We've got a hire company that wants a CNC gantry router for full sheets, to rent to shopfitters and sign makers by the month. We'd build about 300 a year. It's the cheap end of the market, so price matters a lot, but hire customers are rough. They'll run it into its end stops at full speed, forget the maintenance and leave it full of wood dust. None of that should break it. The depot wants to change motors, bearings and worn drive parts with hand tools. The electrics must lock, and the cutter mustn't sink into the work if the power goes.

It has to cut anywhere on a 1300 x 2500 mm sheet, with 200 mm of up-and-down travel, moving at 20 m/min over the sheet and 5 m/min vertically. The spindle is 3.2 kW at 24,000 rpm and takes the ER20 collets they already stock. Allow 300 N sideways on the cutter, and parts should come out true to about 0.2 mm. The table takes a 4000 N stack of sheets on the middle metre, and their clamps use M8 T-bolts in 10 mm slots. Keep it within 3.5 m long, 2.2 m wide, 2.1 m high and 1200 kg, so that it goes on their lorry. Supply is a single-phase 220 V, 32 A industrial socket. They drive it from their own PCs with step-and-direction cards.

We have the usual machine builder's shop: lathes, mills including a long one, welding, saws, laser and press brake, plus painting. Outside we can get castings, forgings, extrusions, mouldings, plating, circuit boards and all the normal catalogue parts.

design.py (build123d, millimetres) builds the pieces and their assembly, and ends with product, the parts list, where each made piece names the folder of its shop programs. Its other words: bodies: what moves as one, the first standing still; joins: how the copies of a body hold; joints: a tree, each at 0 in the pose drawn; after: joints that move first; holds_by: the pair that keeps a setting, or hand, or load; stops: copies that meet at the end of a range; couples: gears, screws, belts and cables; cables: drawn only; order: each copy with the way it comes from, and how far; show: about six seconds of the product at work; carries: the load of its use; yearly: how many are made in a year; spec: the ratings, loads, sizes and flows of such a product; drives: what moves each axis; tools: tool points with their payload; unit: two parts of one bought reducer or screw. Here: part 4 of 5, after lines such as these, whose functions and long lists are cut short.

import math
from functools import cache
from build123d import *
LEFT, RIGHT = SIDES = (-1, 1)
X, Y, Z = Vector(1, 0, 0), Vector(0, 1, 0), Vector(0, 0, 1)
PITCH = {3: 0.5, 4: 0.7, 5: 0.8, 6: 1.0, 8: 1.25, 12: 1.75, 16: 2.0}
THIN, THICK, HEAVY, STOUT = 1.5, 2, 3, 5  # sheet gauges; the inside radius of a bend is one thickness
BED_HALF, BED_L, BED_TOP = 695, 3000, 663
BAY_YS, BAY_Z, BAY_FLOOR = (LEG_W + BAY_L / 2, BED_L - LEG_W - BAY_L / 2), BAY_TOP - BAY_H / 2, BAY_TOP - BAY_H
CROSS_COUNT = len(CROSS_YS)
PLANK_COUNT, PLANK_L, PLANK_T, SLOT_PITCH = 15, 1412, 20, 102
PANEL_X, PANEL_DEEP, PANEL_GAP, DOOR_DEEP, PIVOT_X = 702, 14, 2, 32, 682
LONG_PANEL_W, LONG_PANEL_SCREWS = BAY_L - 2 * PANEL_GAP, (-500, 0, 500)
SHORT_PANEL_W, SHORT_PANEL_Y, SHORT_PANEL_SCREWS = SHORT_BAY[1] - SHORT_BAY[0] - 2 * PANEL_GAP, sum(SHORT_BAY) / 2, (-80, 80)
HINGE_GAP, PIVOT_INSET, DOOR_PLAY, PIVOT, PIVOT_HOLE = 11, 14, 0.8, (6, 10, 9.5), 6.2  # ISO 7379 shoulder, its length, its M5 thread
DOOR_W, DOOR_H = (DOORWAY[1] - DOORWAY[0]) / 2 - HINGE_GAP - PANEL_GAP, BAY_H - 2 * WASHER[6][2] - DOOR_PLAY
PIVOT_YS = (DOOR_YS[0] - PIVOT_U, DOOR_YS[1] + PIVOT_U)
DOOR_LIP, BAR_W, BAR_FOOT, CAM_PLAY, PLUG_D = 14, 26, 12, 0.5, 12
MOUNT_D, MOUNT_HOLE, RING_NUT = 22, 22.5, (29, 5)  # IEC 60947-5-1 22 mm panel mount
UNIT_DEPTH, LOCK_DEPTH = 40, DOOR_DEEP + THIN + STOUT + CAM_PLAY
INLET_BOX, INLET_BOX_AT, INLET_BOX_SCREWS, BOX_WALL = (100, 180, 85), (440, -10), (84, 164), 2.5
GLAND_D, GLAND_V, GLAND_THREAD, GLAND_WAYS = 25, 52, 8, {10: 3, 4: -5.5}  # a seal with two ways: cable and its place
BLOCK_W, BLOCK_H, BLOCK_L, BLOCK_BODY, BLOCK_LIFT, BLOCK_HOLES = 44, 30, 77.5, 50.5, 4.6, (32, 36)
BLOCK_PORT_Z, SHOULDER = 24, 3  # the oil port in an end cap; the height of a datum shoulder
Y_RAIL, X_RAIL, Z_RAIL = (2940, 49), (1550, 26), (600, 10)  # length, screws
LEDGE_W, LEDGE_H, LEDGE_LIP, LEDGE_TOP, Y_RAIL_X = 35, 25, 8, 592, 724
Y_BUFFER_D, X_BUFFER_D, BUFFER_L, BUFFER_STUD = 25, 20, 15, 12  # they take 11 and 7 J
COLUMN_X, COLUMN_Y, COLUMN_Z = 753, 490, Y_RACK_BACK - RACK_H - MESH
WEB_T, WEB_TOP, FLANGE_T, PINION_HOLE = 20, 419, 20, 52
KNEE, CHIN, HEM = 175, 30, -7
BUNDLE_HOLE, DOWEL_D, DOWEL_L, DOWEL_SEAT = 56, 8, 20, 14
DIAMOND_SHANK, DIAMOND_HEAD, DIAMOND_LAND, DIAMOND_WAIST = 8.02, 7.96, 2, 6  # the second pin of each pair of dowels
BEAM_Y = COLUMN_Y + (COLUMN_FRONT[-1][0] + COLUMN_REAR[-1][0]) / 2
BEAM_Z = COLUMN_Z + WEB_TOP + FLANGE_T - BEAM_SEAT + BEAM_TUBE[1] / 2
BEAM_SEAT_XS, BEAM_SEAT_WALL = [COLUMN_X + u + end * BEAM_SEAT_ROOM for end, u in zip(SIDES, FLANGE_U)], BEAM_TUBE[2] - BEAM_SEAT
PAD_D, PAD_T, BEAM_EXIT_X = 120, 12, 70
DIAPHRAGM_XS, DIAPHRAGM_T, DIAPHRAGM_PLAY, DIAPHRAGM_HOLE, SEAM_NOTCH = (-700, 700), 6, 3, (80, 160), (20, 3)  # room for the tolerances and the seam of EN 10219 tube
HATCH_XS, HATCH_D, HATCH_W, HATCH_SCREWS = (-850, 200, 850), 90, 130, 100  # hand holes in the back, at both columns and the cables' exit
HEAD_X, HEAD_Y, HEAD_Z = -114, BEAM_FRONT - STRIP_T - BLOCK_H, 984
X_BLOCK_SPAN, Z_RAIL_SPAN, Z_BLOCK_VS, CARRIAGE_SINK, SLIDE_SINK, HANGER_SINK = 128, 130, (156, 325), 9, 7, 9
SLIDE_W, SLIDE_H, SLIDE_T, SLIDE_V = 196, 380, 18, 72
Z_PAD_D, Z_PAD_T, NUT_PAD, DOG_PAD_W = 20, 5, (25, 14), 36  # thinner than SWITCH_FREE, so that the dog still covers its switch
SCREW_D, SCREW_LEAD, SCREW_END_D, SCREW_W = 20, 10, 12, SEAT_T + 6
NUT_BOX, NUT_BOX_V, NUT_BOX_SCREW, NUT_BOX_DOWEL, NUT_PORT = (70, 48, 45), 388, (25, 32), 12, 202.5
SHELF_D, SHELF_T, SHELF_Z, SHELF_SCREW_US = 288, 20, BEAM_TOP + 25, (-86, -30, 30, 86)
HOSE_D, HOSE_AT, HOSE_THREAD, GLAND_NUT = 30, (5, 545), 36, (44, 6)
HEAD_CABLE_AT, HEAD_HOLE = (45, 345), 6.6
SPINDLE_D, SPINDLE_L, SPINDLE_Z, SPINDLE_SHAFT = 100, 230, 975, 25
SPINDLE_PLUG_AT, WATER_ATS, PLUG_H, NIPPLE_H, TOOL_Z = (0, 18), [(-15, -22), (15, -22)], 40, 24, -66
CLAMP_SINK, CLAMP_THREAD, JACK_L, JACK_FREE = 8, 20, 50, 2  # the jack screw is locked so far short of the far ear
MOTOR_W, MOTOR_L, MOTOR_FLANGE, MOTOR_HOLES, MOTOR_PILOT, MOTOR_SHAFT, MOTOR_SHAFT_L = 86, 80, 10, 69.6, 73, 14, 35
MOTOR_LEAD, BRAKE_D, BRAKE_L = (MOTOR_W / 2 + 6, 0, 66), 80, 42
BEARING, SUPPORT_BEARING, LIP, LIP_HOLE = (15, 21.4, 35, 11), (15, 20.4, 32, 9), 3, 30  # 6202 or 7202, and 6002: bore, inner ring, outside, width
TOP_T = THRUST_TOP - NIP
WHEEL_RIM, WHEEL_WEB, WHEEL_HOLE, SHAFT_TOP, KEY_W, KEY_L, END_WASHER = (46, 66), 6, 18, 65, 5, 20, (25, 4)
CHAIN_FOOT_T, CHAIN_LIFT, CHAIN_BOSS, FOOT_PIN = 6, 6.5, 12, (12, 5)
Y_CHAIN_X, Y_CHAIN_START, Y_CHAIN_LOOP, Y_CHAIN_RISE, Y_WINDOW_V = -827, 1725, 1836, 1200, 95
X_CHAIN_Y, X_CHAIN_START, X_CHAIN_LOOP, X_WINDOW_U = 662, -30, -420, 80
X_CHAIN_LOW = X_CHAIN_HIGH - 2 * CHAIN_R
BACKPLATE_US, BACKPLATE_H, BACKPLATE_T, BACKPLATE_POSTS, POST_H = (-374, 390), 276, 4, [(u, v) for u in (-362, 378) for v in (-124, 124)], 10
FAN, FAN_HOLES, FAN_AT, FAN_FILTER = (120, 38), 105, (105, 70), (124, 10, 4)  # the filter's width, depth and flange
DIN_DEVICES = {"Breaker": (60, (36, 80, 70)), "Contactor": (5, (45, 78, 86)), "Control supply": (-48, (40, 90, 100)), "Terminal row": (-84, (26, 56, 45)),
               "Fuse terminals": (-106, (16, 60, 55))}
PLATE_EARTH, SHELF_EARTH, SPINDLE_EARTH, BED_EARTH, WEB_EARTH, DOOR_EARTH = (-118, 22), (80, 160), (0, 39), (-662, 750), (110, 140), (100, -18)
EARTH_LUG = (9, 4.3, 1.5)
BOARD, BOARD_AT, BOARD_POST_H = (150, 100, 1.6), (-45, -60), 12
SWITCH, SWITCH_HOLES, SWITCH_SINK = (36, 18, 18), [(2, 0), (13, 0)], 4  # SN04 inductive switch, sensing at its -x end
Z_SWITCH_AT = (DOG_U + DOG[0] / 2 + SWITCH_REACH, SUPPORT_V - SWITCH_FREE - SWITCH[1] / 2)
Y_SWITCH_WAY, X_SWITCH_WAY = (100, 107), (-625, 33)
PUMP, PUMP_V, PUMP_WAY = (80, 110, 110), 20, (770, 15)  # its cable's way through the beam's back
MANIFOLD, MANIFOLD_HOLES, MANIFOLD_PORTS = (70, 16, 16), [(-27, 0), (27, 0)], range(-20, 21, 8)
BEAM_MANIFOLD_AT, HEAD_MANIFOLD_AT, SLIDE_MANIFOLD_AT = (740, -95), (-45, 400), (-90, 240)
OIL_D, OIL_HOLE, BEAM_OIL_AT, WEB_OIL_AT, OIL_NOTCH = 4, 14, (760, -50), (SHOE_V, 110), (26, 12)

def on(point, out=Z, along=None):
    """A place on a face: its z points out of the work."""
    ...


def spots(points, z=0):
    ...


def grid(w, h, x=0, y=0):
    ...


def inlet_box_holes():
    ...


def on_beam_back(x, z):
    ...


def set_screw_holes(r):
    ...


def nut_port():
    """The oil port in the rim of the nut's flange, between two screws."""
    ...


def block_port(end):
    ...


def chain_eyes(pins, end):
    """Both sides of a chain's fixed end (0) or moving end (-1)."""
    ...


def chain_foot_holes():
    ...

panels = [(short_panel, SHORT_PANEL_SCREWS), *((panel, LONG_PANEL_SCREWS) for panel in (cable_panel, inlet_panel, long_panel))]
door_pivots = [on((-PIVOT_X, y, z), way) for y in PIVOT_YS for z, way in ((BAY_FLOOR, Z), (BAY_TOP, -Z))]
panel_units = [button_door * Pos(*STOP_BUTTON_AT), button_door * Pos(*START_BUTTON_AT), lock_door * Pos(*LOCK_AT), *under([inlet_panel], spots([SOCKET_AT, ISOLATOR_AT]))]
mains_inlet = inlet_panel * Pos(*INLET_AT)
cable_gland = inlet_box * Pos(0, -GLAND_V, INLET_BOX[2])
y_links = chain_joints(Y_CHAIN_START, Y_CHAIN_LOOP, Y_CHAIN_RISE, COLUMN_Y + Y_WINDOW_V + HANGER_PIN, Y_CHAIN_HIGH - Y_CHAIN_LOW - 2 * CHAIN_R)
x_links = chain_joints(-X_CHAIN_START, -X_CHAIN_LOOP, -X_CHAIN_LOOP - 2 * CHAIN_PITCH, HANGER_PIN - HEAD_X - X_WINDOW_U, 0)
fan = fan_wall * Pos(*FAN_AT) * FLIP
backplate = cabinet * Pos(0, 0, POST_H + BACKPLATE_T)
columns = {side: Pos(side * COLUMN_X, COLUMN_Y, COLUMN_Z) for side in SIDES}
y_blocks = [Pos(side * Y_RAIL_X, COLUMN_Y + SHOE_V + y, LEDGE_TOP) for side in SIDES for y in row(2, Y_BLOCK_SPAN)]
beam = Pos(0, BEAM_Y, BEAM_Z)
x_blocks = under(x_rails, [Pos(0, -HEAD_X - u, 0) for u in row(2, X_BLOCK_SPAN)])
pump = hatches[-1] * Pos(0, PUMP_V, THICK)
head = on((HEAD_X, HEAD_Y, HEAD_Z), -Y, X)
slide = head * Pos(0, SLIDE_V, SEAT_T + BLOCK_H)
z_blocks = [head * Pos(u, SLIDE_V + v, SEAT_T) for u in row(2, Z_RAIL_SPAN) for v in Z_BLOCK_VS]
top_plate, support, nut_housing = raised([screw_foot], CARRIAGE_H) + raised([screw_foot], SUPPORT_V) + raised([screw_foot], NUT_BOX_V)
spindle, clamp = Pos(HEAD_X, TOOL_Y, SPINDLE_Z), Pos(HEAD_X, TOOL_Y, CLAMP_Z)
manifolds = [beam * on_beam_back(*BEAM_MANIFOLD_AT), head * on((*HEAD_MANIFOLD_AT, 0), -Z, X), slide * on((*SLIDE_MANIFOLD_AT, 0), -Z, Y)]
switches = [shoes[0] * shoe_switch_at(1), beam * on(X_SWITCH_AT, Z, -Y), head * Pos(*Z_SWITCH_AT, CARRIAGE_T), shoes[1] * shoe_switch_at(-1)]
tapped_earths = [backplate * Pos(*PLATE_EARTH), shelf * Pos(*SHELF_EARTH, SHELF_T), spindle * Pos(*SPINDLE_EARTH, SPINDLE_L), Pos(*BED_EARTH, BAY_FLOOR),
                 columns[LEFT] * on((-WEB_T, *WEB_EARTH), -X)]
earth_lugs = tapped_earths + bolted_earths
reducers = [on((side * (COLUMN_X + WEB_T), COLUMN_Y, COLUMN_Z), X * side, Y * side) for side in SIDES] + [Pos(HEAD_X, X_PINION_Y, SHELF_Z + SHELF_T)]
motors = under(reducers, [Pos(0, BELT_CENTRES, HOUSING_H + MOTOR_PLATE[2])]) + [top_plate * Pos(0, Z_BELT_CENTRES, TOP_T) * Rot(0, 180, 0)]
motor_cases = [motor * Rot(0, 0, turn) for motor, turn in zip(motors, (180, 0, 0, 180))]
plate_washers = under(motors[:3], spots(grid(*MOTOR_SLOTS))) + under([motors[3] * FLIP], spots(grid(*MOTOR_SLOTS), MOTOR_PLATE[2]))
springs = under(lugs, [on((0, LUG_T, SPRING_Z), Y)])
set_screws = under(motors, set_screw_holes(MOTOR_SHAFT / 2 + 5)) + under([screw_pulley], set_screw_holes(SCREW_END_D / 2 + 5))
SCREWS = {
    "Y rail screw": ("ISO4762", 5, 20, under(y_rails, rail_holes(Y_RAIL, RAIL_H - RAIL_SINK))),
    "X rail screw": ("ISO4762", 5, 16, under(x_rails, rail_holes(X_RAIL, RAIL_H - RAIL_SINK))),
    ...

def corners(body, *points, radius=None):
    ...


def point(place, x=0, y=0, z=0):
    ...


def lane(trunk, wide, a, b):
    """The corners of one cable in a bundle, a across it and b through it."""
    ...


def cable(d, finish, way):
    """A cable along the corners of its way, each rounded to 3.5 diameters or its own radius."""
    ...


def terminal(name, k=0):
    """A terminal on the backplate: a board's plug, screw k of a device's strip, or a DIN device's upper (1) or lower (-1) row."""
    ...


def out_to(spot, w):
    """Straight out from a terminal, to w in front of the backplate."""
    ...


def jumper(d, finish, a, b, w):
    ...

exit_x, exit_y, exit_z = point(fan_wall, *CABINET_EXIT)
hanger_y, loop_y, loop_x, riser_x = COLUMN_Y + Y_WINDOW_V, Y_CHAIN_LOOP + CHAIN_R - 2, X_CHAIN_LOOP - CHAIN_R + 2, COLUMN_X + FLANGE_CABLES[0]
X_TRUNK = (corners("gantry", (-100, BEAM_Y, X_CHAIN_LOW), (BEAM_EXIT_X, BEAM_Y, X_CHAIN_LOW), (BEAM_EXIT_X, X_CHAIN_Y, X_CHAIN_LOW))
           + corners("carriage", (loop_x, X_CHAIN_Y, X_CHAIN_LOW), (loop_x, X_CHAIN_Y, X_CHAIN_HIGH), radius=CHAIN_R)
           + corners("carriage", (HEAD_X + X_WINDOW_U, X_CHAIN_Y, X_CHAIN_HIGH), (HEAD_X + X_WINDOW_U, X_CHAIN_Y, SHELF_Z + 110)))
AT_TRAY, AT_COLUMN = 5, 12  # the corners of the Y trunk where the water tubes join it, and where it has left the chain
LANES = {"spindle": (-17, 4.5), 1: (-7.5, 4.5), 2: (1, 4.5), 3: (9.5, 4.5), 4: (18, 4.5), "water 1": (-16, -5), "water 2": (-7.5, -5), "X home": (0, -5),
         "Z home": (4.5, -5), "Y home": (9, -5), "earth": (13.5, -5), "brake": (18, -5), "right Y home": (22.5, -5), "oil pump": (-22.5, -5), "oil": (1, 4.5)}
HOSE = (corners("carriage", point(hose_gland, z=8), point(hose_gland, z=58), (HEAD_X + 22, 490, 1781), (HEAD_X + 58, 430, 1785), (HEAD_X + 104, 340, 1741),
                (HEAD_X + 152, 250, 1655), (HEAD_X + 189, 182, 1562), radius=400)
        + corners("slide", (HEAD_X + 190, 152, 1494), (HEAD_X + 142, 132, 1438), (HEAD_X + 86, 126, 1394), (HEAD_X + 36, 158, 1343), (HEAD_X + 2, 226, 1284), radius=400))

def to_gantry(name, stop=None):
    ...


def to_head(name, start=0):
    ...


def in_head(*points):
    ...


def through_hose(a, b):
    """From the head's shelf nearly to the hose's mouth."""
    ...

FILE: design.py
def to_spindle(a, b, x, y, top):
    """Through the hose to a fitting on the spindle."""
    return through_hose(a, b) + corners("slide", HOSE[-1][1] + Vector(x * 0.6, y * 0.3, 0),
                                        point(spindle, x, y, SPINDLE_L + (top if y < SPINDLE_PLUG_AT[1] else PLUG_H) + 18), point(spindle, x, y, SPINDLE_L + top))


def to_y_switch(side):
    """Through a column's web, and along its shoe."""
    way, top = point(columns[side], 0, *Y_SWITCH_WAY), point(switches[0 if side == LEFT else 3], 14, 0, SWITCH[2] / 2) + Z * (SWITCH[1] / 2)
    return corners("gantry", way + X * side * 62, (top.X, way.Y, way.Z), (top.X, top.Y, way.Z + 2), top)


def from_manifold(n, k, out=24):
    """Straight out of port k of the manifold on the beam (1), the carriage (2) or the slide (3)."""
    return corners(("gantry", "carriage", "slide")[n - 1], *(point(manifolds[n - 1], MANIFOLD_PORTS[k], 0, MANIFOLD[2] + z) for z in (0, out)))


def to_port(body, port, out=20):
    return corners(body, point(port, z=out), point(port))


def y_oil(k):
    """Into the beam, down a column, and through web and shoe to the inner end of Y block k."""
    side, end, gap = SIDES[k // 2], SIDES[k % 2], OIL_D / 2 + 0.2
    hole, web = point(beam * on_beam_back(*BEAM_OIL_AT), -side * gap, -end * gap), point(columns[side], 0, *WEB_OIL_AT) + Y * end * gap
    y, port = BEAM_Y + 18 + end * gap, y_blocks[k] * block_port(-end)
    return from_manifold(1, k + 1, 30) + corners("gantry", hole + Y * 46, (hole.X, y, hole.Z), (side * riser_x, y, hole.Z), (side * riser_x, y, COLUMN_Z + KNEE + 30),
                                                 web + X * side * 55, (side * Y_RAIL_X, web.Y, web.Z), (side * Y_RAIL_X, web.Y, port.position.Z), port.position)


def x_oil(k):
    """Down the carriage plate's back to the inner end of X block k."""
    side = SIDES[k % 2]
    port = (x_blocks[k] * block_port(side)).position
    x = HEAD_X + side * (2.5 + 5 * (k // 2))
    return from_manifold(2, (1, 2, 0, 3)[k]) + corners("carriage", (x, port.Y, SHELF_Z + 60), (x, port.Y, port.Z), port)


def on_slide(*points):
    return corners("slide", *(point(slide, *spot) for spot in points))


def z_oil(k):
    """To the inner end of Z block k. The lines to the right rail cross below the stop dog, where the screw's support never comes."""
    upper, u, w = k % 2, SLIDE_W / 2 - 5, BLOCK_PORT_Z - BLOCK_H
    port, n = z_blocks[k] * block_port(-SIDES[upper]), (2, 3, 0, 1)[k]
    v, low = SLIDE_MANIFOLD_AT[1] + MANIFOLD_PORTS[n], 12 + 6 * upper
    if k < 2:
        inside = SLIDE_MANIFOLD_AT[0] + MANIFOLD[1] / 2 + 3.5
        return from_manifold(3, n, 12) + on_slide((inside, v, -MANIFOLD[2] - 12), (inside, v, w), (-Z_RAIL_SPAN / 2, v, w)) + corners("slide", port.position)
    deep = -34 - 6 * upper
    return (from_manifold(3, n, -deep - MANIFOLD[2]) + on_slide((-u, low + 60, deep), (-u, low, w), (u, low, w), (u, low + 60, w - 6 * upper),
            (u, 220 + 40 * upper, w - 6 * upper), (Z_RAIL_SPAN / 2, 220 + 40 * upper, w)) + corners("slide", port.position))


def motor_lead(n, body):
    case = motor_cases[n - 1]
    return corners(body, point(case, MOTOR_LEAD[0] + 36, 0, MOTOR_LEAD[2]), point(case, *MOTOR_LEAD))


def from_driver(n):
    spot = terminal(n, -1)
    return out_to(spot, 145) + corners("bed", (exit_x, spot.Y, exit_z - 13))


def spare_coil(k):
    """The end of a water tube hangs coiled on the bed's side until the tank is set up."""
    x, turns = -PANEL_X - 5 - 8 * k, [(205 - 45 * k - 4 * n, 160 - 18 * k - 2 * n) for n in range(9)]
    loops = [(x - n // 4, 1955 + 25 * k + w * (-1, -1, 1, 1)[n % 4], 392 - 16 * k + h * (-1, 1, 1, -1)[n % 4]) for n, (w, h) in enumerate(turns)]
    return corners("bed", *loops[:0:-1], radius=150)[:-1] + corners("bed", (x, 1790, 380), (x - 12, 1790, 255), (x - 25, 1640 + 10 * k, 256),
        (Y_CHAIN_X - 16 + 8.5 * k, 1640 + 10 * k, 244))


def from_inlet(back, lift):
    """From the inlet panel along the middle tie, under its two saddles, into the cabinet."""
    y, z = BED_L / 2 + lift, BAY_FLOOR + 6
    return corners("bed", back, (470, back.Y, back.Z), (400, y, z), (-330, y, z), (exit_x + lift, exit_y + 110, exit_z + 15), (exit_x + lift, exit_y - 40, exit_z + 15))


def to_door(spot, w, k, door="button door"):
    """From a terminal to a door's hinge, where wire k runs 90 along the axis and twists as the door swings."""
    y = PIVOT_YS[0] + 22 + 3.5 * k if door == "button door" else PIVOT_YS[1] - 22
    return out_to(spot, w) + corners("bed", (-PIVOT_X + 40, y, BAY_Z + 60)) + corners(door, (-PIVOT_X + 34, y, BAY_Z - 30))


def to_button(spot):
    return corners("button door", spot + X * 16, spot)


def through_gland(d):
    return [point(cable_gland, 0, -GLAND_WAYS[d], z) for z in (-24, 40)]


def earth_screw(n, body, lift):
    return corners(body, *(point(earth_lugs[n - 1], z=EARTH_LUG[2] + z) for z in (lift, 2)))


# Rails of the supply:
#   220 V, 4700 W and 31 A at full power (the inverter takes 3920 W at a power factor of 0.65): 32 A inlet, isolator, C32 breaker, filter, contactor,
#     inverter; 40 A parts and 6 mm2. The 48 V supply hangs behind the contactor on a 6.3 A fuse, the 24 V supply ahead of it on a 2 A fuse
#   48 V, 12.5 A: motor supply to four drivers, each set to 4.2 A; 4 x 1 mm2 to a plug on each motor, the right Y motor with one winding reversed
#   0 to 220 V, 400 Hz, 12 A: inverter to the spindle; 4 x 1.5 mm2, shielded. The braking resistor hangs on the inverter's chopper
#   Earth, 6 mm2: inlet to the inlet panel and the terminal row, and on to a screw each on backplate, bed, both doors, gantry, head and spindle
#   24 V, 2.5 A: control supply to the terminal board at J1, and from there to the fan, the switches, the contactor's coil, the oil pump and the Z brake
#   5 V, 0.2 A: made on the terminal board for the drivers' step and direction inputs, J5 to J8
# The home switches reach J9 (left Y), J13 (right Y), J10 and J11; each Y motor has its own pulses, so homing squares the gantry. The far ends
# are soft limits. The inverter's run contact and 0 to 10 V speed reach J3, the fan J12, the oil pump J16, and the PC's motion card J4. There are no encoders.
# The stop loop runs from J4 through the flow switch at the water tank and the stop button at the operator's desk, from J2 through the one on the door, and through the start button,
# which the contactor's holding contact bridges, to the coil and J14. The button's second contact tells the controller at J2.
# A relay on the board is fed from J14 and switched by the Z driver's brake output at J8, which conducts only while that motor holds.
# Its contacts release the brake at J15 and pass the run command. So a stop, a power cut or a Z fault sets the brake and takes the command away;
# the inverter, which lives on the rotor's 1 kJ once the contactor is open, brakes the spindle into its resistor in 4 s.
# Cable ties hold the cables at both ends of each chain; they, the plugs and the oil lines' unions are left out
BLACK, GREY, BLUE, RED, EARTH, OIL = "black rubber", "grey plastic", "blue plastic", "#f0281e plastic", "#8ab02c plastic", "white plastic"
stop_back, start_back, _, socket_back, isolator_back, inlet_back = (point(unit, z=-UNIT_DEPTH) for unit in [*panel_units, mains_inlet])
x_way, z_way, pump_way = point(beam, *X_SWITCH_WAY), point(head, *HEAD_CABLE_AT), point(beam * on_beam_back(*PUMP_WAY))
x_switch_end, z_switch_end = (point(switch, SWITCH[0] / 2, 0, SWITCH[2] / 2) for switch in switches[1:3])
coil_plus, coil_minus, holding_contact = terminal("Contactor", 1) - Y * 14, terminal("Contactor", 1) + Y * 14, terminal("Contactor", -1) - Y * 14
fuse_in, fuse_out = terminal("Fuse terminals", -1), terminal("Fuse terminals", 1)
CABLES = [
    *[cable(4, finish, corners("bed", inlet_back + Z * 4 + Y * gap, inlet_back + Z * 4 + Y * gap - X * 28, isolator_back - Z * 5 + Y * gap - X * 28, isolator_back - Z * 5 + Y * gap))
      for finish, gap in ((BLACK, -4), (BLUE, 4))],
    cable(10, BLACK, from_inlet(isolator_back + Z * 5, -12) + corners("bed", point(backplate, -300, -60, 190)) + out_to(terminal("Breaker", 1), 190)[::-1]),
    cable(4, EARTH, corners("bed", inlet_back - Z * 5, inlet_back - Z * 5 - X * 36) + earth_screw(6, "bed", 70)),
    cable(4, EARTH, earth_screw(6, "bed", 58)[::-1] + corners("bed", through_gland(4)[0]) + from_inlet(through_gland(4)[1], -2)
          + corners("bed", point(backplate, -300, -70, 140)) + out_to(terminal("Terminal row", 1) - Y * 7, 140)[::-1]),
    cable(8, GREY, from_inlet(socket_back, 8) + corners("bed", point(backplate, -300, -80, 175)) + out_to(terminal("J4"), 175)[::-1]),
    jumper(5, BLACK, terminal("Breaker", -1), terminal("Filter", 1), 90),
    jumper(5, BLACK, terminal("Filter", -1), terminal("Contactor", 1), 112),
    jumper(4, BLACK, terminal("Filter"), fuse_in - Y * 4, 122),
    jumper(4, BLACK, fuse_out - Y * 4, terminal("Control supply", -1), 116),
    jumper(5, BLACK, terminal("Contactor", -1), terminal("Inverter", 3), 195),
    jumper(4, BLACK, terminal("Contactor", -1) + Y * 12, fuse_in + Y * 4, 132),
    jumper(4, BLACK, fuse_out + Y * 4, terminal("Supply", 2), 140),
    jumper(5, BLACK, terminal("Inverter", 1), terminal("Resistor", 4), 202),
    *[jumper(4, BLUE, terminal("Supply", n - 4), terminal(n), 150 + 5 * n) for n in (1, 2, 3, 4)],
    *[jumper(4, GREY, terminal(f"J{4 + n}"), terminal(n, 1), 120 + 5 * n) for n in (1, 2, 3, 4)],
    jumper(4, BLUE, terminal("Control supply", 1), terminal("J1"), 108),
    jumper(4, GREY, terminal("J3"), terminal("Inverter"), 186),
    cable(4, EARTH, out_to(terminal("Terminal row", 1), 70) + earth_screw(1, "bed", 68)),
    cable(4, EARTH, out_to(terminal("Terminal row", -1) + Y * 7, 160) + earth_screw(4, "bed", 40)),
    cable(4, EARTH, to_door(terminal("Terminal row", 1) - Y * 3, 172, 4)[:-1] + earth_screw(7, "button door", 30)),
    cable(4, EARTH, to_door(terminal("Terminal row", 1) + Y * 7, 150, 0, "lock door")[:-1] + earth_screw(8, "lock door", 30)),
    *[cable(2, finish, out_to(terminal("J12") + Y * gap, 118) + corners("bed", point(backplate, -372, FAN_AT[1] + 3 * gap, 118), point(fan, 0, 3 * gap, FAN[1] - 2)))
      for finish, gap in ((RED, -1.25), (BLACK, 1.25))],
    cable(3, BLUE, to_door(terminal("J2") - Y * 3, 180, 0) + to_button(stop_back + Z * 5)),
    cable(3, BLUE, to_button(stop_back - Z * 5)[::-1] + to_button(start_back - Z * 5)),
    cable(3, BLUE, to_door(coil_plus, 184, 1) + to_button(start_back + Z * 5)),
    cable(3, BLUE, to_door(holding_contact, 188, 2) + to_button(start_back - Z * 5 - Y * 3)),
    jumper(3, BLUE, holding_contact + Y * 6, coil_plus + Y * 6, 98),
    jumper(3, BLUE, coil_minus, terminal("J14") - Y * 1.5, 102),
    jumper(3, BLUE, coil_plus - Z * 4, terminal("J14") + Y * 1.5, 106),
    cable(3, GREY, to_door(terminal("J2"), 176, 3) + to_button(stop_back + Y * 5)),
    cable(4, BLUE, out_to(terminal("J15"), 128) + corners("bed", point(backplate, -150, -113, 135)) + to_head("brake") + in_head((72, 660, 1450))
          + corners("carriage", *(point(motor_cases[3], BRAKE_D / 2 + out, 0, MOTOR_L + BRAKE_L / 2) for out in (24, 0)))),
    cable(8, BLACK, from_driver(1) + to_gantry(1, AT_COLUMN) + corners("gantry", (Y_CHAIN_X - 7, hanger_y, COLUMN_Z + 30)) + motor_lead(1, "gantry")),
    cable(8, BLACK, from_driver(2) + to_gantry(2) + corners("gantry", (riser_x, BEAM_Y, BEAM_Z), (riser_x, BEAM_Y, COLUMN_Z + WEB_TOP - 60),
        (riser_x + 20, hanger_y, COLUMN_Z + KNEE)) + motor_lead(2, "gantry")),
    cable(8, BLACK, from_driver(3) + to_head(3) + motor_lead(3, "carriage")),
    cable(8, BLACK, from_driver(4) + to_head(4) + in_head((86, 660, 1460)) + motor_lead(4, "carriage")),
    cable(10, BLACK, out_to(terminal("Inverter", -3), 212) + corners("bed", point(backplate, 170, -108, 212), point(backplate, -280, -108, 150)) + to_head("spindle")
          + to_spindle(0, 5.5, *SPINDLE_PLUG_AT, PLUG_H)),
    cable(4, GREY, out_to(terminal("J9"), 112) + corners("bed", point(backplate, -150, -113, 120)) + to_gantry("Y home", AT_COLUMN) + to_y_switch(LEFT)),
    cable(4, GREY, out_to(terminal("J13"), 106) + corners("bed", point(backplate, -150, -113, 110)) + to_gantry("right Y home")
          + corners("gantry", (riser_x - 12, BEAM_Y - 8, BEAM_Z - 12), (riser_x - 12, BEAM_Y - 8, COLUMN_Z + KNEE + 30)) + to_y_switch(RIGHT)),
    cable(4, GREY, out_to(terminal("J10"), 118) + corners("bed", point(backplate, -150, -113, 130)) + to_gantry("X home")
          + corners("gantry", x_way, (x_way.X, x_way.Y, x_switch_end.Z), (x_switch_end.X, x_way.Y, x_switch_end.Z), x_switch_end)),
    cable(4, GREY, out_to(terminal("J11"), 100) + corners("bed", point(backplate, -150, -113, 125)) + to_head("Z home")
          + in_head((78, 660, 1475), (HEAD_CABLE_AT[0], HEAD_Y + 20, 1475))
          + corners("carriage", z_way + Y * 20, z_way - Y * 33, point(head, HEAD_CABLE_AT[0] + 3, Z_SWITCH_AT[1], 33), z_switch_end)),
    cable(4, EARTH, out_to(terminal("Terminal row", -1), 115) + corners("bed", point(backplate, -110, -113, 115)) + to_gantry("earth", AT_COLUMN) + earth_screw(5, "gantry", 38)),
    cable(4, EARTH, earth_screw(5, "gantry", 24)[::-1] + to_head("earth", AT_COLUMN) + earth_screw(2, "carriage", 90)),
    cable(3, EARTH, earth_screw(2, "carriage", 70)[::-1] + to_spindle(9, 3, *SPINDLE_EARTH, EARTH_LUG[2] + 2)),
    # Cooling water goes in by one tube and out by the other; the jacket is inside the spindle, and pump and tank stand apart
    *[cable(8, RED, spare_coil(k) + to_head(f"water {k + 1}", AT_TRAY) + to_spindle(9 * k - 4.5, -5, *WATER_ATS[k], NIPPLE_H)) for k in (0, 1)],
    cable(HOSE_D, BLACK, HOSE),
    # The pump oils all twelve blocks and the ball nut through three manifolds; the racks are greased with a brush.
    # The two outlets that feed the next manifold have their metering inserts taken out, or the head's nine points would share one dose
    cable(OIL_D, OIL, corners("gantry", point(pump, 28, 55, 32), point(pump, 90, 55, 32), point(pump, 90, -70, 50)) + from_manifold(1, 0, 36)[::-1]),
    cable(4, GREY, out_to(terminal("J16"), 145) + corners("bed", point(backplate, -150, -113, 158)) + to_gantry("oil pump")
          + corners("gantry", pump_way - Y * 60, pump_way + Y * 27, point(pump, PUMP[0] / 2, PUMP_WAY[1] - PUMP_V, 25))),
    *[cable(OIL_D, OIL, line(k)) for line in (y_oil, x_oil, z_oil) for k in range(4)],
    cable(OIL_D, OIL, from_manifold(1, 5, 30) + corners("gantry", (BEAM_EXIT_X + 160, X_CHAIN_Y, BEAM_Z + BEAM_MANIFOLD_AT[1]), (BEAM_EXIT_X + 60, X_CHAIN_Y + 8, X_CHAIN_LOW + 5))
          + lane(X_TRUNK, Y, *LANES["oil"])[3:] + in_head((86, 640, 1455), (40, 480, 1455)) + from_manifold(2, 5, 30)[::-1]),
    cable(OIL_D, OIL, from_manifold(2, 4, 50) + through_hose(-9, 3)[1:] + corners("slide", HOSE[-1][1] - X * 9)
          + corners("slide", point(slide, -60, 226, 45), point(slide, -104, 253, 30), point(slide, -108, 313, -4), point(slide, -100, 368, -30), radius=60)
          + on_slide((-93, 330, -44)) + from_manifold(3, 4, 28)[::-1]),
    cable(OIL_D, OIL, from_manifold(3, 5, 16) + on_slide((-93, 300, -32), (-93, 369, -6), (-50, 369, -6)) + to_port("slide", nut_housing * Pos(0, 0, NUT_BOX[2]) * nut_port(), 10)),
]


# ---------------------------------------------------------------- the product

def copies(name, first, last=None):
    """Copies 1 to first, or first to last."""
    return [f"{name}-{k}" for k in (range(1, first + 1) if last is None else range(first, last + 1))]


def every(*jobs):
    return [copy for job in jobs for copy in copies(job, len(SCREWS[job][3]))]


def share(name, n, each):
    """The copies that belong to set n, of so many each."""
    return copies(name, (n - 1) * each + 1, n * each)


def put(names, way=None, travel=60):
    step = {"put": [names] if isinstance(names, str) else names}
    return {**step, "from": [round(v, 4) for v in way], "travel": travel} if way else step


def bring(names, *moves):
    """A step of several straight moves, counted from the place outward."""
    return {**put(names), "path": [[round(v, 1) for v in move] for move in moves]}


def drive_in(job, names=None, beyond=2):
    """Steps that drive a job's screws, those that point the same way together."""
    _, _, length, places = SCREWS[job]
    ways = {}
    for name in names or every(job):
        ways.setdefault(tuple(round(v, 4) + 0.0 for v in Plane(places[int(name.rpartition("-")[2]) - 1]).z_dir), []).append(name)
    return [put(group, way, length + beyond) for way, group in ways.items()]


def group(name, steps, way, travel):
    """Steps that are built aside, and then go on as one."""
    return [{"group": name, "steps": steps}, put("@" + name, way, travel)]


def axis_of(place):
    return Plane(place).z_dir


def female(places, m, depth):
    return [{"male": False, "d": m, "pitch": PITCH[m], "from": list(point(place)), "to": list(point(place, z=-depth))} for place in places]


def thread(male, d, pitch, z0, z1):
    return {"male": male, "d": d, "pitch": pitch, "from": [0, 0, z0], "to": [0, 0, z1]}


def made(names, material, finish):
    return {name: {"folder": name.lower().replace(" ", "_"), "material": material, "finish": finish} for name in names.split(", ")}


def bought(name, material, finish, grams=None, threads=None):
    return {"bought": name, "material": material, "finish": finish, **({"grams": grams} if grams else {}), **({"threads": threads} if threads else {})}


STEEL, SHEET, ALUMINIUM, HARD = "mild steel S235", "steel DC01", "aluminium 6061-T6", "bearing steel 100Cr6"
WHITE, TEAL = "#d3d5da paint", "#03809a paint"
RACK_SET, BALL_SCREW = "helical rack and pinion set, module 1.5, 20 teeth, hardened", "ball screw SFU2010 with its nut, ends machined"
LOCK, CHAIN = "cam lock with key, 22 mm, quarter turn", "energy chain 25 x 75, R65, cut to length, with its fixed end bracket"
BRAKE_MOTOR = "stepper motor NEMA 34, 86 x 80, 4.5 N m, 48 V 4.2 A, with a spring-applied brake 4 N m, 24 V 8 W, and a locking socket for each"
MOTOR, SPINDLE = "stepper motor NEMA 34, 86 x 80, 4.5 N m, 48 V 4.2 A, with a locking 4-pole socket", "water-cooled spindle motor 100 x 230, 220 V 3200 W, 24000 rpm, ER20"
mount_thread = [thread(True, MOUNT_D, 1, 0, -14)]
block_threads = female(spots(grid(*BLOCK_HOLES), BLOCK_H), 5, 7)

PIECES = {
    **made("Foot plate, Gusset, Corner leg, Middle leg, Leg cap, Cabinet tie, Side tie, Cross tie, Middle tie, Door post, Left side member, Right side member, "
           "Cross member, Stringer, Middle stringer, Table seat, Table rest, Left front ledge, Left rear ledge, Right front ledge, Right rear ledge, "
           "Panel lug, Tray arm, Home dog, "
           "Column shoe, Left web, Right web, Pinion guard, Chain arm, Column flange, Column rib, Beam, Diaphragm, Beam pad, Beam cap, Rail strip, Rack strip, Beam tab", STEEL, WHITE),
    **made("End cover, Cheek", SHEET, "#c3c6cf paint"),
    **made("Cabinet, Cabinet end, Fan wall, Beam hatch", SHEET, WHITE),
    **made("Gutter, Cable panel, Inlet panel, Long panel, Short panel, Button door, Lock door, Y tray, X tray, Head cover wrap, Head cover side, "
           "Left cover front, Left cover rear, Left cover wrap, Left skirt, Right cover front, Right cover rear, Right cover wrap, Right skirt", SHEET, TEAL),
    **made("Chain hanger", STEEL, TEAL),
    **made("Backplate, Door bar, Bearing cap, Spring lug, Stop dog", STEEL, "zinc steel"),
    **made("Bearing spacer, Outer spacer, End washer", "free-cutting steel 11SMnPb30", "blackened steel"),
    **made("Stop block, Carriage plate, Shelf, Top plate, Slide plate, Nut housing, Reducer housing, Motor plate", ALUMINIUM, "aluminium"),
    **made("Spindle clamp", ALUMINIUM, "#4d4d50 paint"),
    **made("Plank", "aluminium 6063-T6", "aluminium"),
    **made("Terminal board", "FR4", "green plastic"),
    **{f"{axis} rail": bought(f"profile rail HGR20, {rail[0]} long", HARD, "steel") for axis, rail in zip("YXZ", (Y_RAIL, X_RAIL, Z_RAIL))},
    **{f"{axis} block": bought("linear guide block HGH20CA with wipers", HARD, "steel", 300, block_threads) for axis in "YXZ"},
    "Y rack": bought(RACK_SET, "steel C45", "blackened steel"),
    "X rack": bought(RACK_SET, "steel C45", "blackened steel"),
    "Pinion": bought(RACK_SET, "steel C45", "blackened steel", threads=female([Pos(0, 0, SHAFT_TOP)], 6, 14)),
    "Ball screw": bought(BALL_SCREW, HARD, "steel", threads=[thread(True, BEARING[0], 1, TOP_T - 1, TOP_T + 13)]),
    "Ball nut": bought(BALL_SCREW, HARD, "steel"),
    "Locknut": bought("bearing locknut RN15, M15 x 1", "steel C45", "blackened steel", threads=[thread(False, BEARING[0], 1, 0, 11)]),
    "Screw support": bought("ball screw end support housing BF15, with two dowel holes", "steel C45", "blackened steel"),
    **{f"Support bearing {ring}": {"bought": "BEARING 6002"} for ring in ("outer", "inner")},
    "Circlip": {**bought("circlip DIN 471 15 x 1", "spring steel", "blackened steel"), "flexible": True},
    **{f"Bearing {ring}": {"bought": "BEARING 6202"} for ring in ("outer", "inner")},
    **{f"Thrust bearing {ring}": bought("angular contact ball bearing 7202-2RS, sealed", HARD, "steel") for ring in ("outer", "inner")},
    "Motor case": bought(MOTOR, STEEL, "black paint", 1650),
    "Motor rotor": bought(MOTOR, STEEL, "steel", 650),
    "Brake motor case": bought(BRAKE_MOTOR, STEEL, "black paint", 2500),
    "Brake motor rotor": bought(BRAKE_MOTOR, STEEL, "steel", 700),
    "Motor pulley": bought("timing pulley HTD 5M, 18 teeth, bore 14", ALUMINIUM, "aluminium", threads=female(set_screw_holes(MOTOR_SHAFT / 2 + 6), 4, 6)),
    "Screw pulley": bought("timing pulley HTD 5M, 36 teeth, bore 12", ALUMINIUM, "aluminium", threads=female(set_screw_holes(SCREW_END_D / 2 + 6), 4, 6)),
    "Large pulley": bought("timing pulley HTD 5M, 90 teeth, bore 15 with keyway, four holes in the web", ALUMINIUM, "aluminium"),
    "Belt": bought("timing belt HTD 520-5M-15", "rubber CR", BLACK),
    "Z belt": bought("timing belt HTD 400-5M-15", "rubber CR", BLACK),
    "Key": bought("parallel key DIN 6885 5 x 5 x 20", "steel C45", "steel"),
    "Mesh spring": bought("die spring ISO 10243 16 x 25, 118 N/mm, free length 25", "spring steel", "red paint", 12),
    "Spindle body": bought(SPINDLE, "stainless steel 304", "chrome", 7300, female(spots([SPINDLE_EARTH], SPINDLE_L), 4, 9)),
    "Spindle shaft": bought(SPINDLE, HARD, "steel", 1500, [thread(True, SPINDLE_SHAFT, 1.5, TOOL_Z + 6, TOOL_Z + 25)]),
    "Collet": bought("collet ER20, DIN 6499, for a 6 mm shank", "spring steel", "steel"),
    "Collet nut": bought("collet nut ER20 A, M25 x 1.5", "alloy steel 42CrMo4", "blackened steel", threads=[thread(False, SPINDLE_SHAFT, 1.5, TOOL_Z + 5, TOOL_Z + 23)]),
    **{f"{axis} chain": bought(CHAIN, "PA6-GF30", "black plastic", threads=female(chain_eyes(pins, -1), 5, CHAIN_BOSS)) for axis, pins in (("Y", y_links), ("X", x_links))},
    "Chain foot": bought(CHAIN, "PA6-GF30", "black plastic", threads=female(chain_foot_holes(), 5, CHAIN_FOOT_T)),
    **{f"{axis} buffer": bought(f"rubber buffer {d} x {BUFFER_L}, 70 Shore A, on an M6 steel stud", "rubber NR", BLACK, grams, [thread(True, 6, 1, 0, -BUFFER_STUD)])
       for axis, d, grams in (("Y", Y_BUFFER_D, 20), ("X", X_BUFFER_D, 13))},
    "Z pad": bought(f"rubber pad {Z_PAD_D} x {Z_PAD_T}, 70 Shore A, on an M6 steel stud", "rubber NR", BLACK, 6, [thread(True, 6, 1, 0, -BUFFER_STUD)]),
    "Home switch": bought("inductive proximity switch SN04-N, 24 V, range 4 mm", "ABS", "#7fae3c plastic", 25),
    "Oil pump": bought("electric oil pump, 24 V 20 W, with a timer and a 0.5 litre tank", "PC", "#d9b44a plastic", 1800),

    "Oil manifold": bought("oil manifold with 5 metering outlets", "brass C360", "brass"),
    "Hose gland": bought("corrugated hose gland M36 x 2", "PA6", "black plastic", threads=[thread(True, HOSE_THREAD, 2, 0, -10)]),
    "Gland nut": bought("gland nut M36 x 2", "PA6", "black plastic", threads=[thread(False, HOSE_THREAD, 2, 0, GLAND_NUT[1])]),
    "Stop button": bought("emergency stop button, 22 mm, latching, 2 NC, 24 V 3 A", "PA6", "#c8102e plastic", 45, mount_thread),
    "Start button": bought("push button, 22 mm, 1 NO, 24 V 3 A", "PA6", "#1f7a45 plastic", 35, mount_thread),
    "Door lock": bought(LOCK, "zinc", "chrome", threads=mount_thread),
    "Lock plug": bought(LOCK, "zinc", "chrome", threads=female([on((0, 0, -LOCK_DEPTH - HEAVY), -Z)], 4, 9)),
    "Door key": bought(LOCK, "brass C360", "chrome"),
    "Door pivot": bought("shoulder screw ISO 7379 6 x 10, M5", "alloy steel 42CrMo4", "blackened steel", threads=[thread(True, 5, PITCH[5], 0, -PIVOT[2])]),
    "Inlet box": bought("insulating terminal box 100 x 180 x 85, with M4 brass inserts and an M25 entry", "ABS V0", GREY,
                        threads=female(inlet_box_holes(), 4, 10) + [{**thread(False, GLAND_D, 1.5, 0, 0), "from": [0, -GLAND_V, INLET_BOX[2]], "to": [0, -GLAND_V, INLET_BOX[2] - GLAND_THREAD]}]),
    "Cable saddle": bought("two-hole cable saddle 36 x 11", "PA6", "black plastic"),
    "Cable gland": bought("cable gland M25 x 1.5 with a two-way seal", "PA6", GREY, threads=[thread(True, GLAND_D, 1.5, 0, -GLAND_THREAD)]),
    "Lock cam": bought("lock cam, 7 mm square", STEEL, "zinc steel"),
    "Mains inlet": bought("flanged panel inlet IEC 60309, 2P+E, 250 V 32 A", "PA6", "blue plastic", 150),
    "Control socket": bought("panel socket, 24 poles, keyed", "zinc", "chrome", 45, mount_thread),
    "Ring nut": bought("panel nut M22 x 1", "brass C360", "chrome", threads=[thread(False, MOUNT_D, 1, 0, RING_NUT[1])]),
    "Inverter": bought("inverter 220 V 3700 W, 0 to 400 Hz, with its own fan, a brake chopper and braking on power loss", "PC-ABS V0", "dark grey plastic", 2200),
    "Braking resistor": bought("braking resistor 70 ohm 200 W in an aluminium case", ALUMINIUM, "aluminium", 450),
    "Motor supply": bought("power supply 220 V to 48 V 12.5 A, 600 W", "aluminium 5052-H32", "aluminium", 1100),
    "Mains filter": bought("mains filter 250 V 40 A", STEEL, "zinc steel", 300),
    "Stepper driver": bought("stepper driver, 48 V, 7.2 A peak, with a brake output", ALUMINIUM, "black paint", 570),
    "DIN rail": bought("top-hat rail EN 60715, 35 x 7.5", STEEL, "zinc steel"),
    "Isolator": bought("rotary isolator switch, 22 mm, 2 poles, 230 V 40 A", "PA6 V0", "#c8102e plastic", 60, mount_thread),
    "Breaker": bought("circuit breaker C32, 2 poles, 230 V", "PA6 V0", "white plastic", 210),
    "Contactor": bought("contactor 230 V 40 A, coil 24 V, with holding contact", "PA6 V0", "grey plastic", 380),
    "Control supply": bought("power supply 220 V to 24 V 2.5 A, 60 W", "PC V0", "#34507a plastic", 300),
    "Terminal row": bought("earth terminal blocks, 8 x 6 mm2", "PA6 V0", EARTH, 80),
    "Fuse terminals": bought("two fuse terminal blocks, 250 V, with slow fuses of 6.3 A and 2 A", "PA6 V0", GREY, 40),
    "Earth lug": bought("earth ring terminal M4 with a toothed lock washer", "brass C260", "zinc steel"),
    **{f"{place} grommet": bought(f"edge grommet for a {hole}", "rubber EPDM", BLACK)
       for place, hole in (("Cabinet", "58 x 56 window"), ("Panel", "58 x 28 window"), ("Beam", f"{BUNDLE_HOLE} mm hole"), ("Column", f"{BUNDLE_HOLE} mm hole, {FLANGE_T + BEAM_SEAT_WALL + PAD_T} deep"))},
    "Fan": bought("fan 120 x 38, 24 V 7 W, 190 m3/h", "PBT-GF30", "black plastic", 250),
    "Fan filter": bought("filter for a 120 mm fan, with a washable mat under a snap-on grille", "ABS V0", "black plastic"),
    "Backplate post": {"bought": f"STANDOFF M5x{POST_H}"},
    "Board post": {"bought": f"STANDOFF M3x{BOARD_POST_H}"},
    "Door washer": {"bought": "NYLON M6"},
    "Cover washer": bought("large washer ISO 7093, size 5", STEEL, "zinc steel"),
    **{f"{job} washer": {"bought": f"ISO7089 M{m}"} for job, m in (("Cabinet", 5), ("Motor plate", 6), ("Reducer", 8), ("Spring", 8))},
    **{f"{job} nut": {"bought": "ISO10511 M4"} for job in ("Earth", "Fan", "Inlet")},
    "Jack nut": {"bought": "ISO4035 M8", "finish": "blackened steel"},
    "Set screw": {"bought": "ISO4026 M4x6"},
    "Dowel": {"bought": f"ISO2338 {DOWEL_D}x{DOWEL_L}"},
    "Diamond pin": bought(f"diamond locating pin {DOWEL_D} x {DOWEL_L}, hardened and ground, shank r6, head {DIAMOND_HEAD}", "tool steel O1", "steel"),
    **{job: {"bought": f"{standard} M{m}x{length}", "finish": TEAL if job == "Panel screw" else "blackened steel"} for job, (standard, m, length, _) in SCREWS.items()},
}

DRIVES = {1: "left Y", 2: "right Y", 3: "X", 4: "Z"}
LEGS = ["Corner leg-1", "Middle leg-1", "Corner leg-2", "Corner leg-3", "Middle leg-2", "Corner leg-4"]
TIES, CROSS_TIES = ["Cabinet tie-1", *copies("Side tie", 3)], ["Cross tie-1", "Middle tie-1", "Cross tie-2"]
MEMBERS, WEBS, HANDS = ["Left side member-1", "Right side member-1"], ["Left web-1", "Right web-1"], ("Left", "Right")
STRINGERS = [*copies("Stringer", 2), "Middle stringer-1"]
SEATS = list(zip(copies("Table seat", 6) + copies("Table rest", 4), [tube for tube in (MEMBERS[0], STRINGERS[2], MEMBERS[1], *STRINGERS[:2]) for _ in SIDES]))
LEDGES = [(f"{hand} front ledge-1", f"{hand} rear ledge-1") for hand in HANDS]
LUG_TUBES = [tube for k, (_, us) in enumerate(panels) for tube in (TIES[k], MEMBERS[k // 2]) for _ in us]
LEFT_LUGS = 2 * len(SHORT_PANEL_SCREWS + LONG_PANEL_SCREWS)


def motor_unit(n):
    return [f"Motor {part}-{n}" if n < 4 else f"Brake motor {part}-1" for part in ("case", "rotor")]


def motor_copies(n):
    return [f"Motor plate-{n}", motor_unit(n)[0], f"Bearing cap-{n}", *share("Cap screw", n, 3),
            *(copy for name in ("Motor screw", "Motor plate screw", "Motor plate washer") for copy in share(name, n, 4))]


def reducer_copies(n):
    return [*motor_copies(n), *(f"{name}-{n}" for name in ("Reducer housing", "Outer spacer", "Belt", "Spring lug", "Mesh spring", "Spring washer", "Spring bolt")),
            *share("Bearing outer", n, 2), *share("Reducer screw", n, 4), *share("Reducer washer", n, 4), *share("Lug screw", n, 2)]


def earth_copies(n):
    k = n - len(tapped_earths)
    return [f"Earth lug-{n}", *([f"Earth bolt-{k}", f"Earth nut-{k}"] if k > 0 else [f"Earth screw-{n}"])]


def manifold_copies(n):
    return [f"Oil manifold-{n}", *share("Manifold screw", n, 2)]


def pin_pairs(first, last):
    return copies("Dowel", first, last) + copies("Diamond pin", first, last)


def cover_copies(hand):
    return [f"{hand} {name}-1" for name in ("cover wrap", "cover front", "cover rear", "skirt")]


BODIES = {
    "bed": [],
    "button door": ["Button door-1", "Stop button-1", "Start button-1", *copies("Ring nut", 2), *earth_copies(7)],
    "lock door": ["Lock door-1", "Door lock-1", "Ring nut-3", *earth_copies(8)],
    "lock": ["Lock plug-1", "Door key-1", "Lock cam-1", "Cam screw-1"],
    "gantry": [*copies("Y block", 4), *copies("Column shoe", 2), *WEBS, *copies("Column flange", 2), *copies("Column rib", 4), *pin_pairs(1, 2),
               *cover_copies("Left"), *cover_copies("Right"), *copies("Y buffer", 4), *copies("Pinion guard", 2), "Chain arm-1", "Chain hanger-1", "Y chain-1", *share("Chain pin", 1, 2),
               "Beam-1", *copies("Diaphragm", len(DIAPHRAGM_XS)), *copies("Beam pad", 2), *copies("Beam cap", 2), *copies("Rail strip", 2), *copies("Beam tab", 2),
               *copies("X rail", 2), "X rack-1", "X tray-1", *share("Tray screw", 2, 3), "Chain foot-2", *share("Chain screw", 2, 2),
               "Rack strip-1", *copies("Beam hatch", len(HATCH_XS)), "Oil pump-1", *manifold_copies(1), "Beam grommet-1", *copies("Column grommet", 2),
               *copies("Home switch", 2), *copies("Switch screw", 4), "Home switch-4", *share("Switch screw", 4, 2), *earth_copies(5), *reducer_copies(1), *reducer_copies(2),
               *every("X rail screw", "X rack screw", "Shoe screw", "Beam bolt", "Column cover screw", "Arm screw", "Hatch screw", "Pump screw")],
    "carriage": [*copies("X block", 4), "Carriage plate-1", "Shelf-1", "Top plate-1", *manifold_copies(2), *pin_pairs(3, 4), "Home switch-3", *share("Switch screw", 3, 2),
                 *copies("Z rail", 2), "Screw support-1", "Support bearing outer-1", *copies("Thrust bearing outer", 2), "Z belt-1", *reducer_copies(3), *motor_copies(4),
                 "Head cover wrap-1", *copies("Head cover side", 2), *copies("Cover washer", 2), "Hose gland-1", "Gland nut-1", *copies("X buffer", 2),
                 "Chain hanger-2", "X chain-1", *share("Chain pin", 2, 2), *earth_copies(2),
                 *every("Z rail screw", "Carriage screw", "Shelf screw", "Hanger screw", "Top plate screw", "Support screw", "Head cover screw")],
    "slide": [*copies("Z block", 4), "Slide plate-1", "Stop dog-1", "Nut housing-1", "Ball nut-1", "Spindle clamp-1", "Spindle body-1", *earth_copies(3),
              *manifold_copies(3), *pin_pairs(5, 5), "Dowel-6", "Jack nut-1", *copies("Z pad", 3),
              *every("Ball nut screw", "Nut housing screw", "Slide screw", "Dog screw", "Clamp bolt", "Clamp screw", "Jack screw")],
    "spindle": ["Spindle shaft-1", "Collet-1", "Collet nut-1"],
    "ball screw": ["Ball screw-1", "Locknut-1", "Screw pulley-1", *share("Set screw", 5, 2), "Support bearing inner-1", "Circlip-1", *copies("Thrust bearing inner", 2)],
    **{f"{DRIVES[n]} pinion": [f"{name}-{n}" for name in ("Pinion", "Key", "Large pulley", "End washer", "Pulley screw", "Bearing spacer")] + share("Bearing inner", n, 2)
       for n in (1, 2, 3)},
    **{f"{DRIVES[n]} motor": [motor_unit(n)[1], f"Motor pulley-{n}", *share("Set screw", n, 2)] for n in DRIVES},
}

# The frame is MAG welded, the sheet covers are TIG welded at their corners
WELDS = [
    *[(leg, other) for n, leg in enumerate(LEGS, 1) for other in (f"Foot plate-{n}", f"Leg cap-{n}", *share("Gusset", n, 2), CROSS_TIES[(n - 1) % 3])],
    *[(f"Foot plate-{n}", gusset) for n in range(1, 7) for gusset in share("Gusset", n, 2)],
    *[(tie, LEGS[k + k // 2 + end]) for k, tie in enumerate(TIES) for end in (0, 1)],
    *[(member, other) for n, member in enumerate(MEMBERS, 1) for other in (*share("Leg cap", n, 3), *copies("Cross member", CROSS_COUNT), *LEDGES[n - 1], f"Home dog-{n}")],
    *LEDGES, *SEATS, *[(a, b) for (a, _), (b, _) in zip(SEATS[::2], SEATS[1::2])], *zip(copies("Panel lug", len(LUG_TUBES)), LUG_TUBES),
    *[(stringer, cross) for stringer in STRINGERS for cross in copies("Cross member", CROSS_COUNT)],
    ("Door post-1", TIES[0]), ("Door post-1", MEMBERS[0]), ("Tray arm-1", LEGS[1]), ("Tray arm-2", TIES[1]), ("Tray arm-3", TIES[1]),
    ("Chain arm-1", WEBS[0]), ("Beam-1", "Rack strip-1"),
    *[(f"End cover-{n}", cheek) for n in (1, 2) for cheek in share("Cheek", n, 2)],
    ("Cabinet-1", "Cabinet end-1"), ("Cabinet-1", "Fan wall-1"),
    *[(WEBS[n - 1], other) for n in (1, 2) for other in (f"Column shoe-{n}", f"Column flange-{n}", f"Pinion guard-{n}", *share("Column rib", n, 2))],
    *[(f"Column flange-{n}", rib) for n in (1, 2) for rib in share("Column rib", n, 2)],
    *[("Beam-1", other) for other in copies("Diaphragm", len(DIAPHRAGM_XS)) + [copy for name in ("Beam pad", "Beam cap", "Rail strip", "Beam tab") for copy in copies(name, 2)]],
    *[(cover_copies(hand)[0], other) for hand in HANDS for other in cover_copies(hand)[1:]],
    *[("Head cover wrap-1", side) for side in copies("Head cover side", 2)],
]
# The posts are self-clinching: they are pressed into holes of their own size. The head's dowels are m6 and all diamond pins r6, driven into H7 holes
PRESSES = [
    *[("Carriage plate-1", pin) for pin in pin_pairs(3, 4)], *[("Slide plate-1", pin) for pin in [*pin_pairs(5, 5), "Dowel-6"]],
    *zip(copies("Column flange", 2), copies("Diamond pin", 2)),
    *[("Cabinet-1", post) for post in copies("Backplate post", 4)],
    *[("Backplate-1", post) for post in copies("Board post", 4)],
]


def set_screw_steps(n):
    return [put(f"Set screw-{k}", axis_of(set_screws[k - 1]), 12) for k in (2 * n - 1, 2 * n)]


def motor_group(n, way, belt):
    """A motor gets its pulley and its plate on the bench; its screws go in once the belt is on and drawn tight."""
    back = axis_of(motors[n - 1])
    steps = [put(motor_unit(n)), put(f"Motor pulley-{n}", -back), *set_screw_steps(n), put(f"Motor plate-{n}", -back), *drive_in("Motor screw", share("Motor screw", n, 4))]
    return [*group(f"motor {n}", steps, way, 140), {"put": [belt], "in_place": "threaded"}, put(share("Motor plate washer", n, 4), axis_of(plate_washers[4 * n - 1]), 10),
            *drive_in("Motor plate screw", share("Motor plate screw", n, 4))]


def reducer_steps(n):
    """Housing and shaft go on as one; the spring draws them into the rack, four screws lock them there, and the pulleys, the motor and the belt follow."""
    out, pull = axis_of(reducers[n - 1]), axis_of(springs[n - 1])
    lower, upper = ([f"Bearing {ring}-{k}" for ring in ("outer", "inner")] for k in (2 * n - 1, 2 * n))
    shaft = [put(f"Reducer housing-{n}"), put(lower, out, 100), put([f"Bearing spacer-{n}", f"Outer spacer-{n}"], out, 90), put(upper, out), put(f"Bearing cap-{n}", out),
             *drive_in("Cap screw", share("Cap screw", n, 3)),
             put(f"Pinion-{n}", -out, 100), put(f"Key-{n}", Plane(reducers[n - 1]).x_dir, 10)]
    return [*group(f"reducer {n}", shaft, out, 60), put(f"Spring lug-{n}", out), *drive_in("Lug screw", share("Lug screw", n, 2)),
            put(f"Mesh spring-{n}", pull, 30), put(f"Spring washer-{n}", pull, 10), *drive_in("Spring bolt", [f"Spring bolt-{n}"]),
            put(share("Reducer washer", n, 4), out, 10), *drive_in("Reducer screw", share("Reducer screw", n, 4)),
            put(f"Large pulley-{n}", out), put(f"End washer-{n}", out, 20), *drive_in("Pulley screw", [f"Pulley screw-{n}"]), *motor_group(n, out, f"Belt-{n}")]


def column_steps(n):
    out = X * SIDES[n - 1]
    steps = [put(WEBS[n - 1]), put(f"Column flange-{n}", Z), put(share("Column rib", n, 2), out, 130), put(f"Column shoe-{n}", -out), put(f"Pinion guard-{n}", -out)]
    return group(f"column {n}", steps + [put("Chain arm-1", -Z)] * (n == 1), out, 200) + drive_in("Shoe screw", share("Shoe screw", n, 8))


def cover_steps(n):
    wrap, front, rear, skirt = cover_copies(HANDS[n - 1])
    return group(f"cover {n}", [put(wrap), put(front, -Y), put(rear, Y), put(skirt, -Z)], X * SIDES[n - 1], 260)


def panel_unit_steps(name, n):
    out = axis_of(panel_units[n - 1])
    return [put(name, out), put(f"Ring nut-{n}", -out, 45)]


def switch_steps(n):
    return [put(f"Home switch-{n}", axis_of(switches[n - 1]), 25), *drive_in("Switch screw", share("Switch screw", n, 2))]


def manifold_steps(n):
    body, *bolts = manifold_copies(n)
    return [put(body, axis_of(manifolds[n - 1]), 25), *drive_in("Manifold screw", bolts)]


def earth_steps(n):
    lug, screw, *nut = earth_copies(n)
    out = axis_of(earth_lugs[n - 1])
    return [put(lug, out, 10), *drive_in(screw.rpartition("-")[0], [screw]), *(put(name, out, 10) for name in nut)]


def through_window(name, place, first):
    at = place.position + first + X * 30
    return bring(name, first, X * 30, Z * (exit_z - at.Z), X * (exit_x - at.X), Y * (exit_y + 150 - at.Y))


ORDER = [
    # The bed is welded, straightened and stress-relieved; then its seats are milled and its holes tapped
    put(copies("Foot plate", 6)), put(LEGS, Z), put(copies("Gusset", 12), Z, 100), put(copies("Leg cap", 6), Z),
    put(TIES, Z, 400), put(CROSS_TIES, Z, 400), put("Door post-1", Z),
    put(MEMBERS, Z), put(copies("Cross member", CROSS_COUNT), Z, 160), put(STRINGERS, Z),
    *[put([seat for seat, _ in SEATS[end::2]], Z) for end in (0, 1)], *[put(ledge, X * side) for side, halves in zip(SIDES, LEDGES) for ledge in halves],
    put([*copies("Tray arm", 3), "Home dog-1", *copies("Panel lug", LEFT_LUGS)], -X), put(["Home dog-2", *copies("Panel lug", LEFT_LUGS + 1, len(LUG_TUBES))], X),
    # Y guides, racks and stops
    put(copies("Y rail", 2), Z), *drive_in("Y rail screw"), put("Y rack-1", -X), put("Y rack-2", X), *drive_in("Y rack screw"),
    put(["Y block-2", "Y block-4"], -Y, 620), put(["Y block-1", "Y block-3"], -Y, 380), put(copies("Stop block", 2), -X), put(copies("Stop block", 3, 4), X),
    *drive_in("Stop screw"),
    # Electrics, panels and doors
    *group("cabinet", [put("Cabinet-1"), put("Cabinet end-1", -Y), put("Fan wall-1", Y), put(copies("Backplate post", 4), X, 15), put("Cabinet grommet-1", Y, 10)], -X, 300),
    put(copies("Cabinet washer", 6), -X), *drive_in("Cabinet screw"), *earth_steps(4),
    put("Fan-1", -Y), put("Fan filter-1", Y), bring(every("Fan screw"), Y * 60, X * 250), put(copies("Fan nut", 4), -Y, 10),
    *group("backplate", [put("Backplate-1"), put(copies("Board post", 4), X, 15),
                         put(["Inverter-1", "Motor supply-1", "Mains filter-1", "Braking resistor-1", *copies("Stepper driver", 4), "DIN rail-1"], -X), *drive_in("Device screw"),
                         put([f"{name}-1" for name in DIN_DEVICES], -X), put("Terminal board-1", -X), *drive_in("Board screw"), *earth_steps(1)], -X, 300),
    *drive_in("Backplate screw"), put("Door bar-1", -X), *[bring(name, Z * -end * 20, Y * BAR_W, -X * 100) for name, end in zip(every("Bar screw"), SIDES)],
    *group("inlet panel", [put("Inlet panel-1"), *earth_steps(6), put("Mains inlet-1", X), *drive_in("Inlet screw"), put(copies("Inlet nut", 4), -X, 45),
                           *panel_unit_steps("Control socket-1", 4), *panel_unit_steps("Isolator-1", 5), put("Inlet box-1", -X), *drive_in("Box screw"), put("Cable gland-1", -X, 15)], X, 130),
    put("Long panel-1", X), put(["Cable panel-1", "Short panel-1"], -X), *drive_in("Panel screw"), put("Panel grommet-1", -X, 10),
    *[bring(names, Z * 20, Y * 150, X * 100, Z * 600) for names in (copies("Cable saddle", 2), every("Saddle screw"))],
    *group("button door", [put("Button door-1"), *panel_unit_steps("Stop button-1", 1), *panel_unit_steps("Start button-1", 2), *earth_steps(7)], -X, 60),
    put(share("Door washer", 1, 2), -X, 30),
    *[bring(f"Door pivot-{k}", way * 30, X * 40, Y * (DOOR_W + BAR_W), -X * 100) for k, way in ((1, Z), (2, -Z))],
    *group("lock door", [put("Lock door-1"), put(["Door lock-1", "Lock plug-1", "Door key-1"], -X), put("Ring nut-3", X, 45), *earth_steps(8)], -X, 60),
    put(share("Door washer", 2, 2), -X, 30),
    *[through_window(f"Door pivot-{k}", door_pivots[k - 1], way * 30) for k, way in ((3, Z), (4, -Z))],
    *[through_window(name, panel_units[2] * Pos(0, 0, -LOCK_DEPTH), X * 12) for name in ("Lock cam-1", "Cam screw-1")],
    # Gantry
    *column_steps(1), *column_steps(2), *switch_steps(1), *switch_steps(4), *earth_steps(5), put("Chain hanger-1", -Z), *drive_in("Arm screw"), put(pin_pairs(1, 2), Z, 20),
    *group("beam", [put("Beam-1"), put("Diaphragm-1", -X, 250), put("Diaphragm-2", X, 250), put("Beam pad-1", -X, 220),
                    put("Beam pad-2", X, 220), put("Beam cap-1", -X), put("Beam cap-2", X), put(copies("Rail strip", 2), -Y), put([*copies("Beam tab", 2), "Rack strip-1"], Z)], Z, 100),
    *drive_in("Beam bolt", beyond=200), put("Beam grommet-1", Y, 15), put(copies("Column grommet", 2), -Z, 50), *reducer_steps(1), *reducer_steps(2),
    put(copies("X rail", 2), -Y), *drive_in("X rail screw"), put("X rack-1", Z), *drive_in("X rack screw"),
    put(["X block-2", "X block-4"], -X, 900), put(["X block-1", "X block-3"], -X, 800),
    put(["X tray-1", *copies("Beam hatch", len(HATCH_XS))], Y), *drive_in("Tray screw", share("Tray screw", 2, 3)), *drive_in("Hatch screw"),
    put("Oil pump-1", Y), *drive_in("Pump screw"), *manifold_steps(1),
    # Head
    put("Carriage plate-1", -Y), *drive_in("Carriage screw"), *manifold_steps(2), put(pin_pairs(3, 3), -Y, 15), put(pin_pairs(4, 4), Z, 15),
    *group("shelf", [put("Shelf-1"), *earth_steps(2), *reducer_steps(3)], Y, 320), *drive_in("Shelf screw"),
    put(copies("Z rail", 2), -Y), *drive_in("Z rail screw"), put(["Z block-2", "Z block-4"], -Z, 450), put(["Z block-1", "Z block-3"], -Z, 280), *switch_steps(3),
    *group("ball screw", [put(["Ball screw-1", "Ball nut-1"]), put("Nut housing-1", -Z, 240), *drive_in("Ball nut screw"), put(copies("Z pad", 2), -Z, 15),
                          put(["Support bearing outer-1", "Support bearing inner-1"], -Z, 20), put("Circlip-1", -Z, 15), put("Screw support-1", -Z, 30)], -Y, 80),
    *drive_in("Support screw"), put("Top plate-1", Z, 80), *drive_in("Top plate screw"),
    *[put([f"Thrust bearing {ring}-{k}" for ring in ("outer", "inner")], Z, 80) for k in (1, 2)], put("Bearing cap-4", Z), *drive_in("Cap screw", share("Cap screw", 4, 3)),
    put("Locknut-1", Z), put("Screw pulley-1", Z), *set_screw_steps(5), *motor_group(4, Y, "Z belt-1"),
    *group("slide", [put("Slide plate-1"), put([*pin_pairs(5, 5), "Dowel-6"], Y, 15), put("Stop dog-1", Y), *drive_in("Dog screw"), put("Z pad-3", Z, 15), *manifold_steps(3)], -Y, 80),
    *drive_in("Slide screw"), *drive_in("Nut housing screw"),
    put("Spindle clamp-1", -Y), *drive_in("Clamp bolt"), put(["Spindle body-1", "Spindle shaft-1"], Z, 260), *drive_in("Clamp screw"), *earth_steps(3),
    *group("jack screw", [put("Jack screw-1"), put("Jack nut-1", Y, JACK_L)], -Y, JACK_L),
    put("Collet-1", -Z, 40), put("Collet nut-1", -Z, 30),
    # Table, covers and chains
    put(copies("Gutter", 2), -Y, 3100), *drive_in("Gutter screw"), put(copies("Plank", PLANK_COUNT), Z, 25), *drive_in("Plank screw", beyond=PLANK_T),
    *[step for n, way in ((1, -Y), (2, Y)) for step in group(f"end cover {n}",
        [put(f"End cover-{n}"), put(f"Cheek-{2 * n - 1}", X * way.Y), put(f"Cheek-{2 * n}", X * -way.Y)], way, 80)], *drive_in("Cheek screw"),
    *cover_steps(1), *cover_steps(2), *drive_in("Column cover screw"), put(["Y buffer-1", "Y buffer-3"], -Y, 15), put(["Y buffer-2", "Y buffer-4"], Y, 15),
    put("Y tray-1", -X, 120), *drive_in("Tray screw", share("Tray screw", 1, 3)),
    bring(["Y chain-1", "Chain foot-1"], Y * 150, Z * 100, -X * 150), *drive_in("Chain pin", share("Chain pin", 1, 2)),
    *group("X chain", [put(["X chain-1", "Chain foot-2"]), put("Chain hanger-2", Z), *drive_in("Chain pin", share("Chain pin", 2, 2))], -X, 950),
    *drive_in("Chain screw"), *drive_in("Hanger screw"), *switch_steps(2),
    *group("head cover", [put("Head cover wrap-1"), put("Head cover side-1", -X), put("Head cover side-2", X), put("Hose gland-1", Z), put("Gland nut-1", -Z, 15)], Z, 420),
    put("Cover washer-1", -X, 10), put("Cover washer-2", X, 10), *drive_in("Head cover screw"), put("X buffer-1", -X, 15), put("X buffer-2", X, 15),
]

Y_REACH = THIN + BUFFER_L
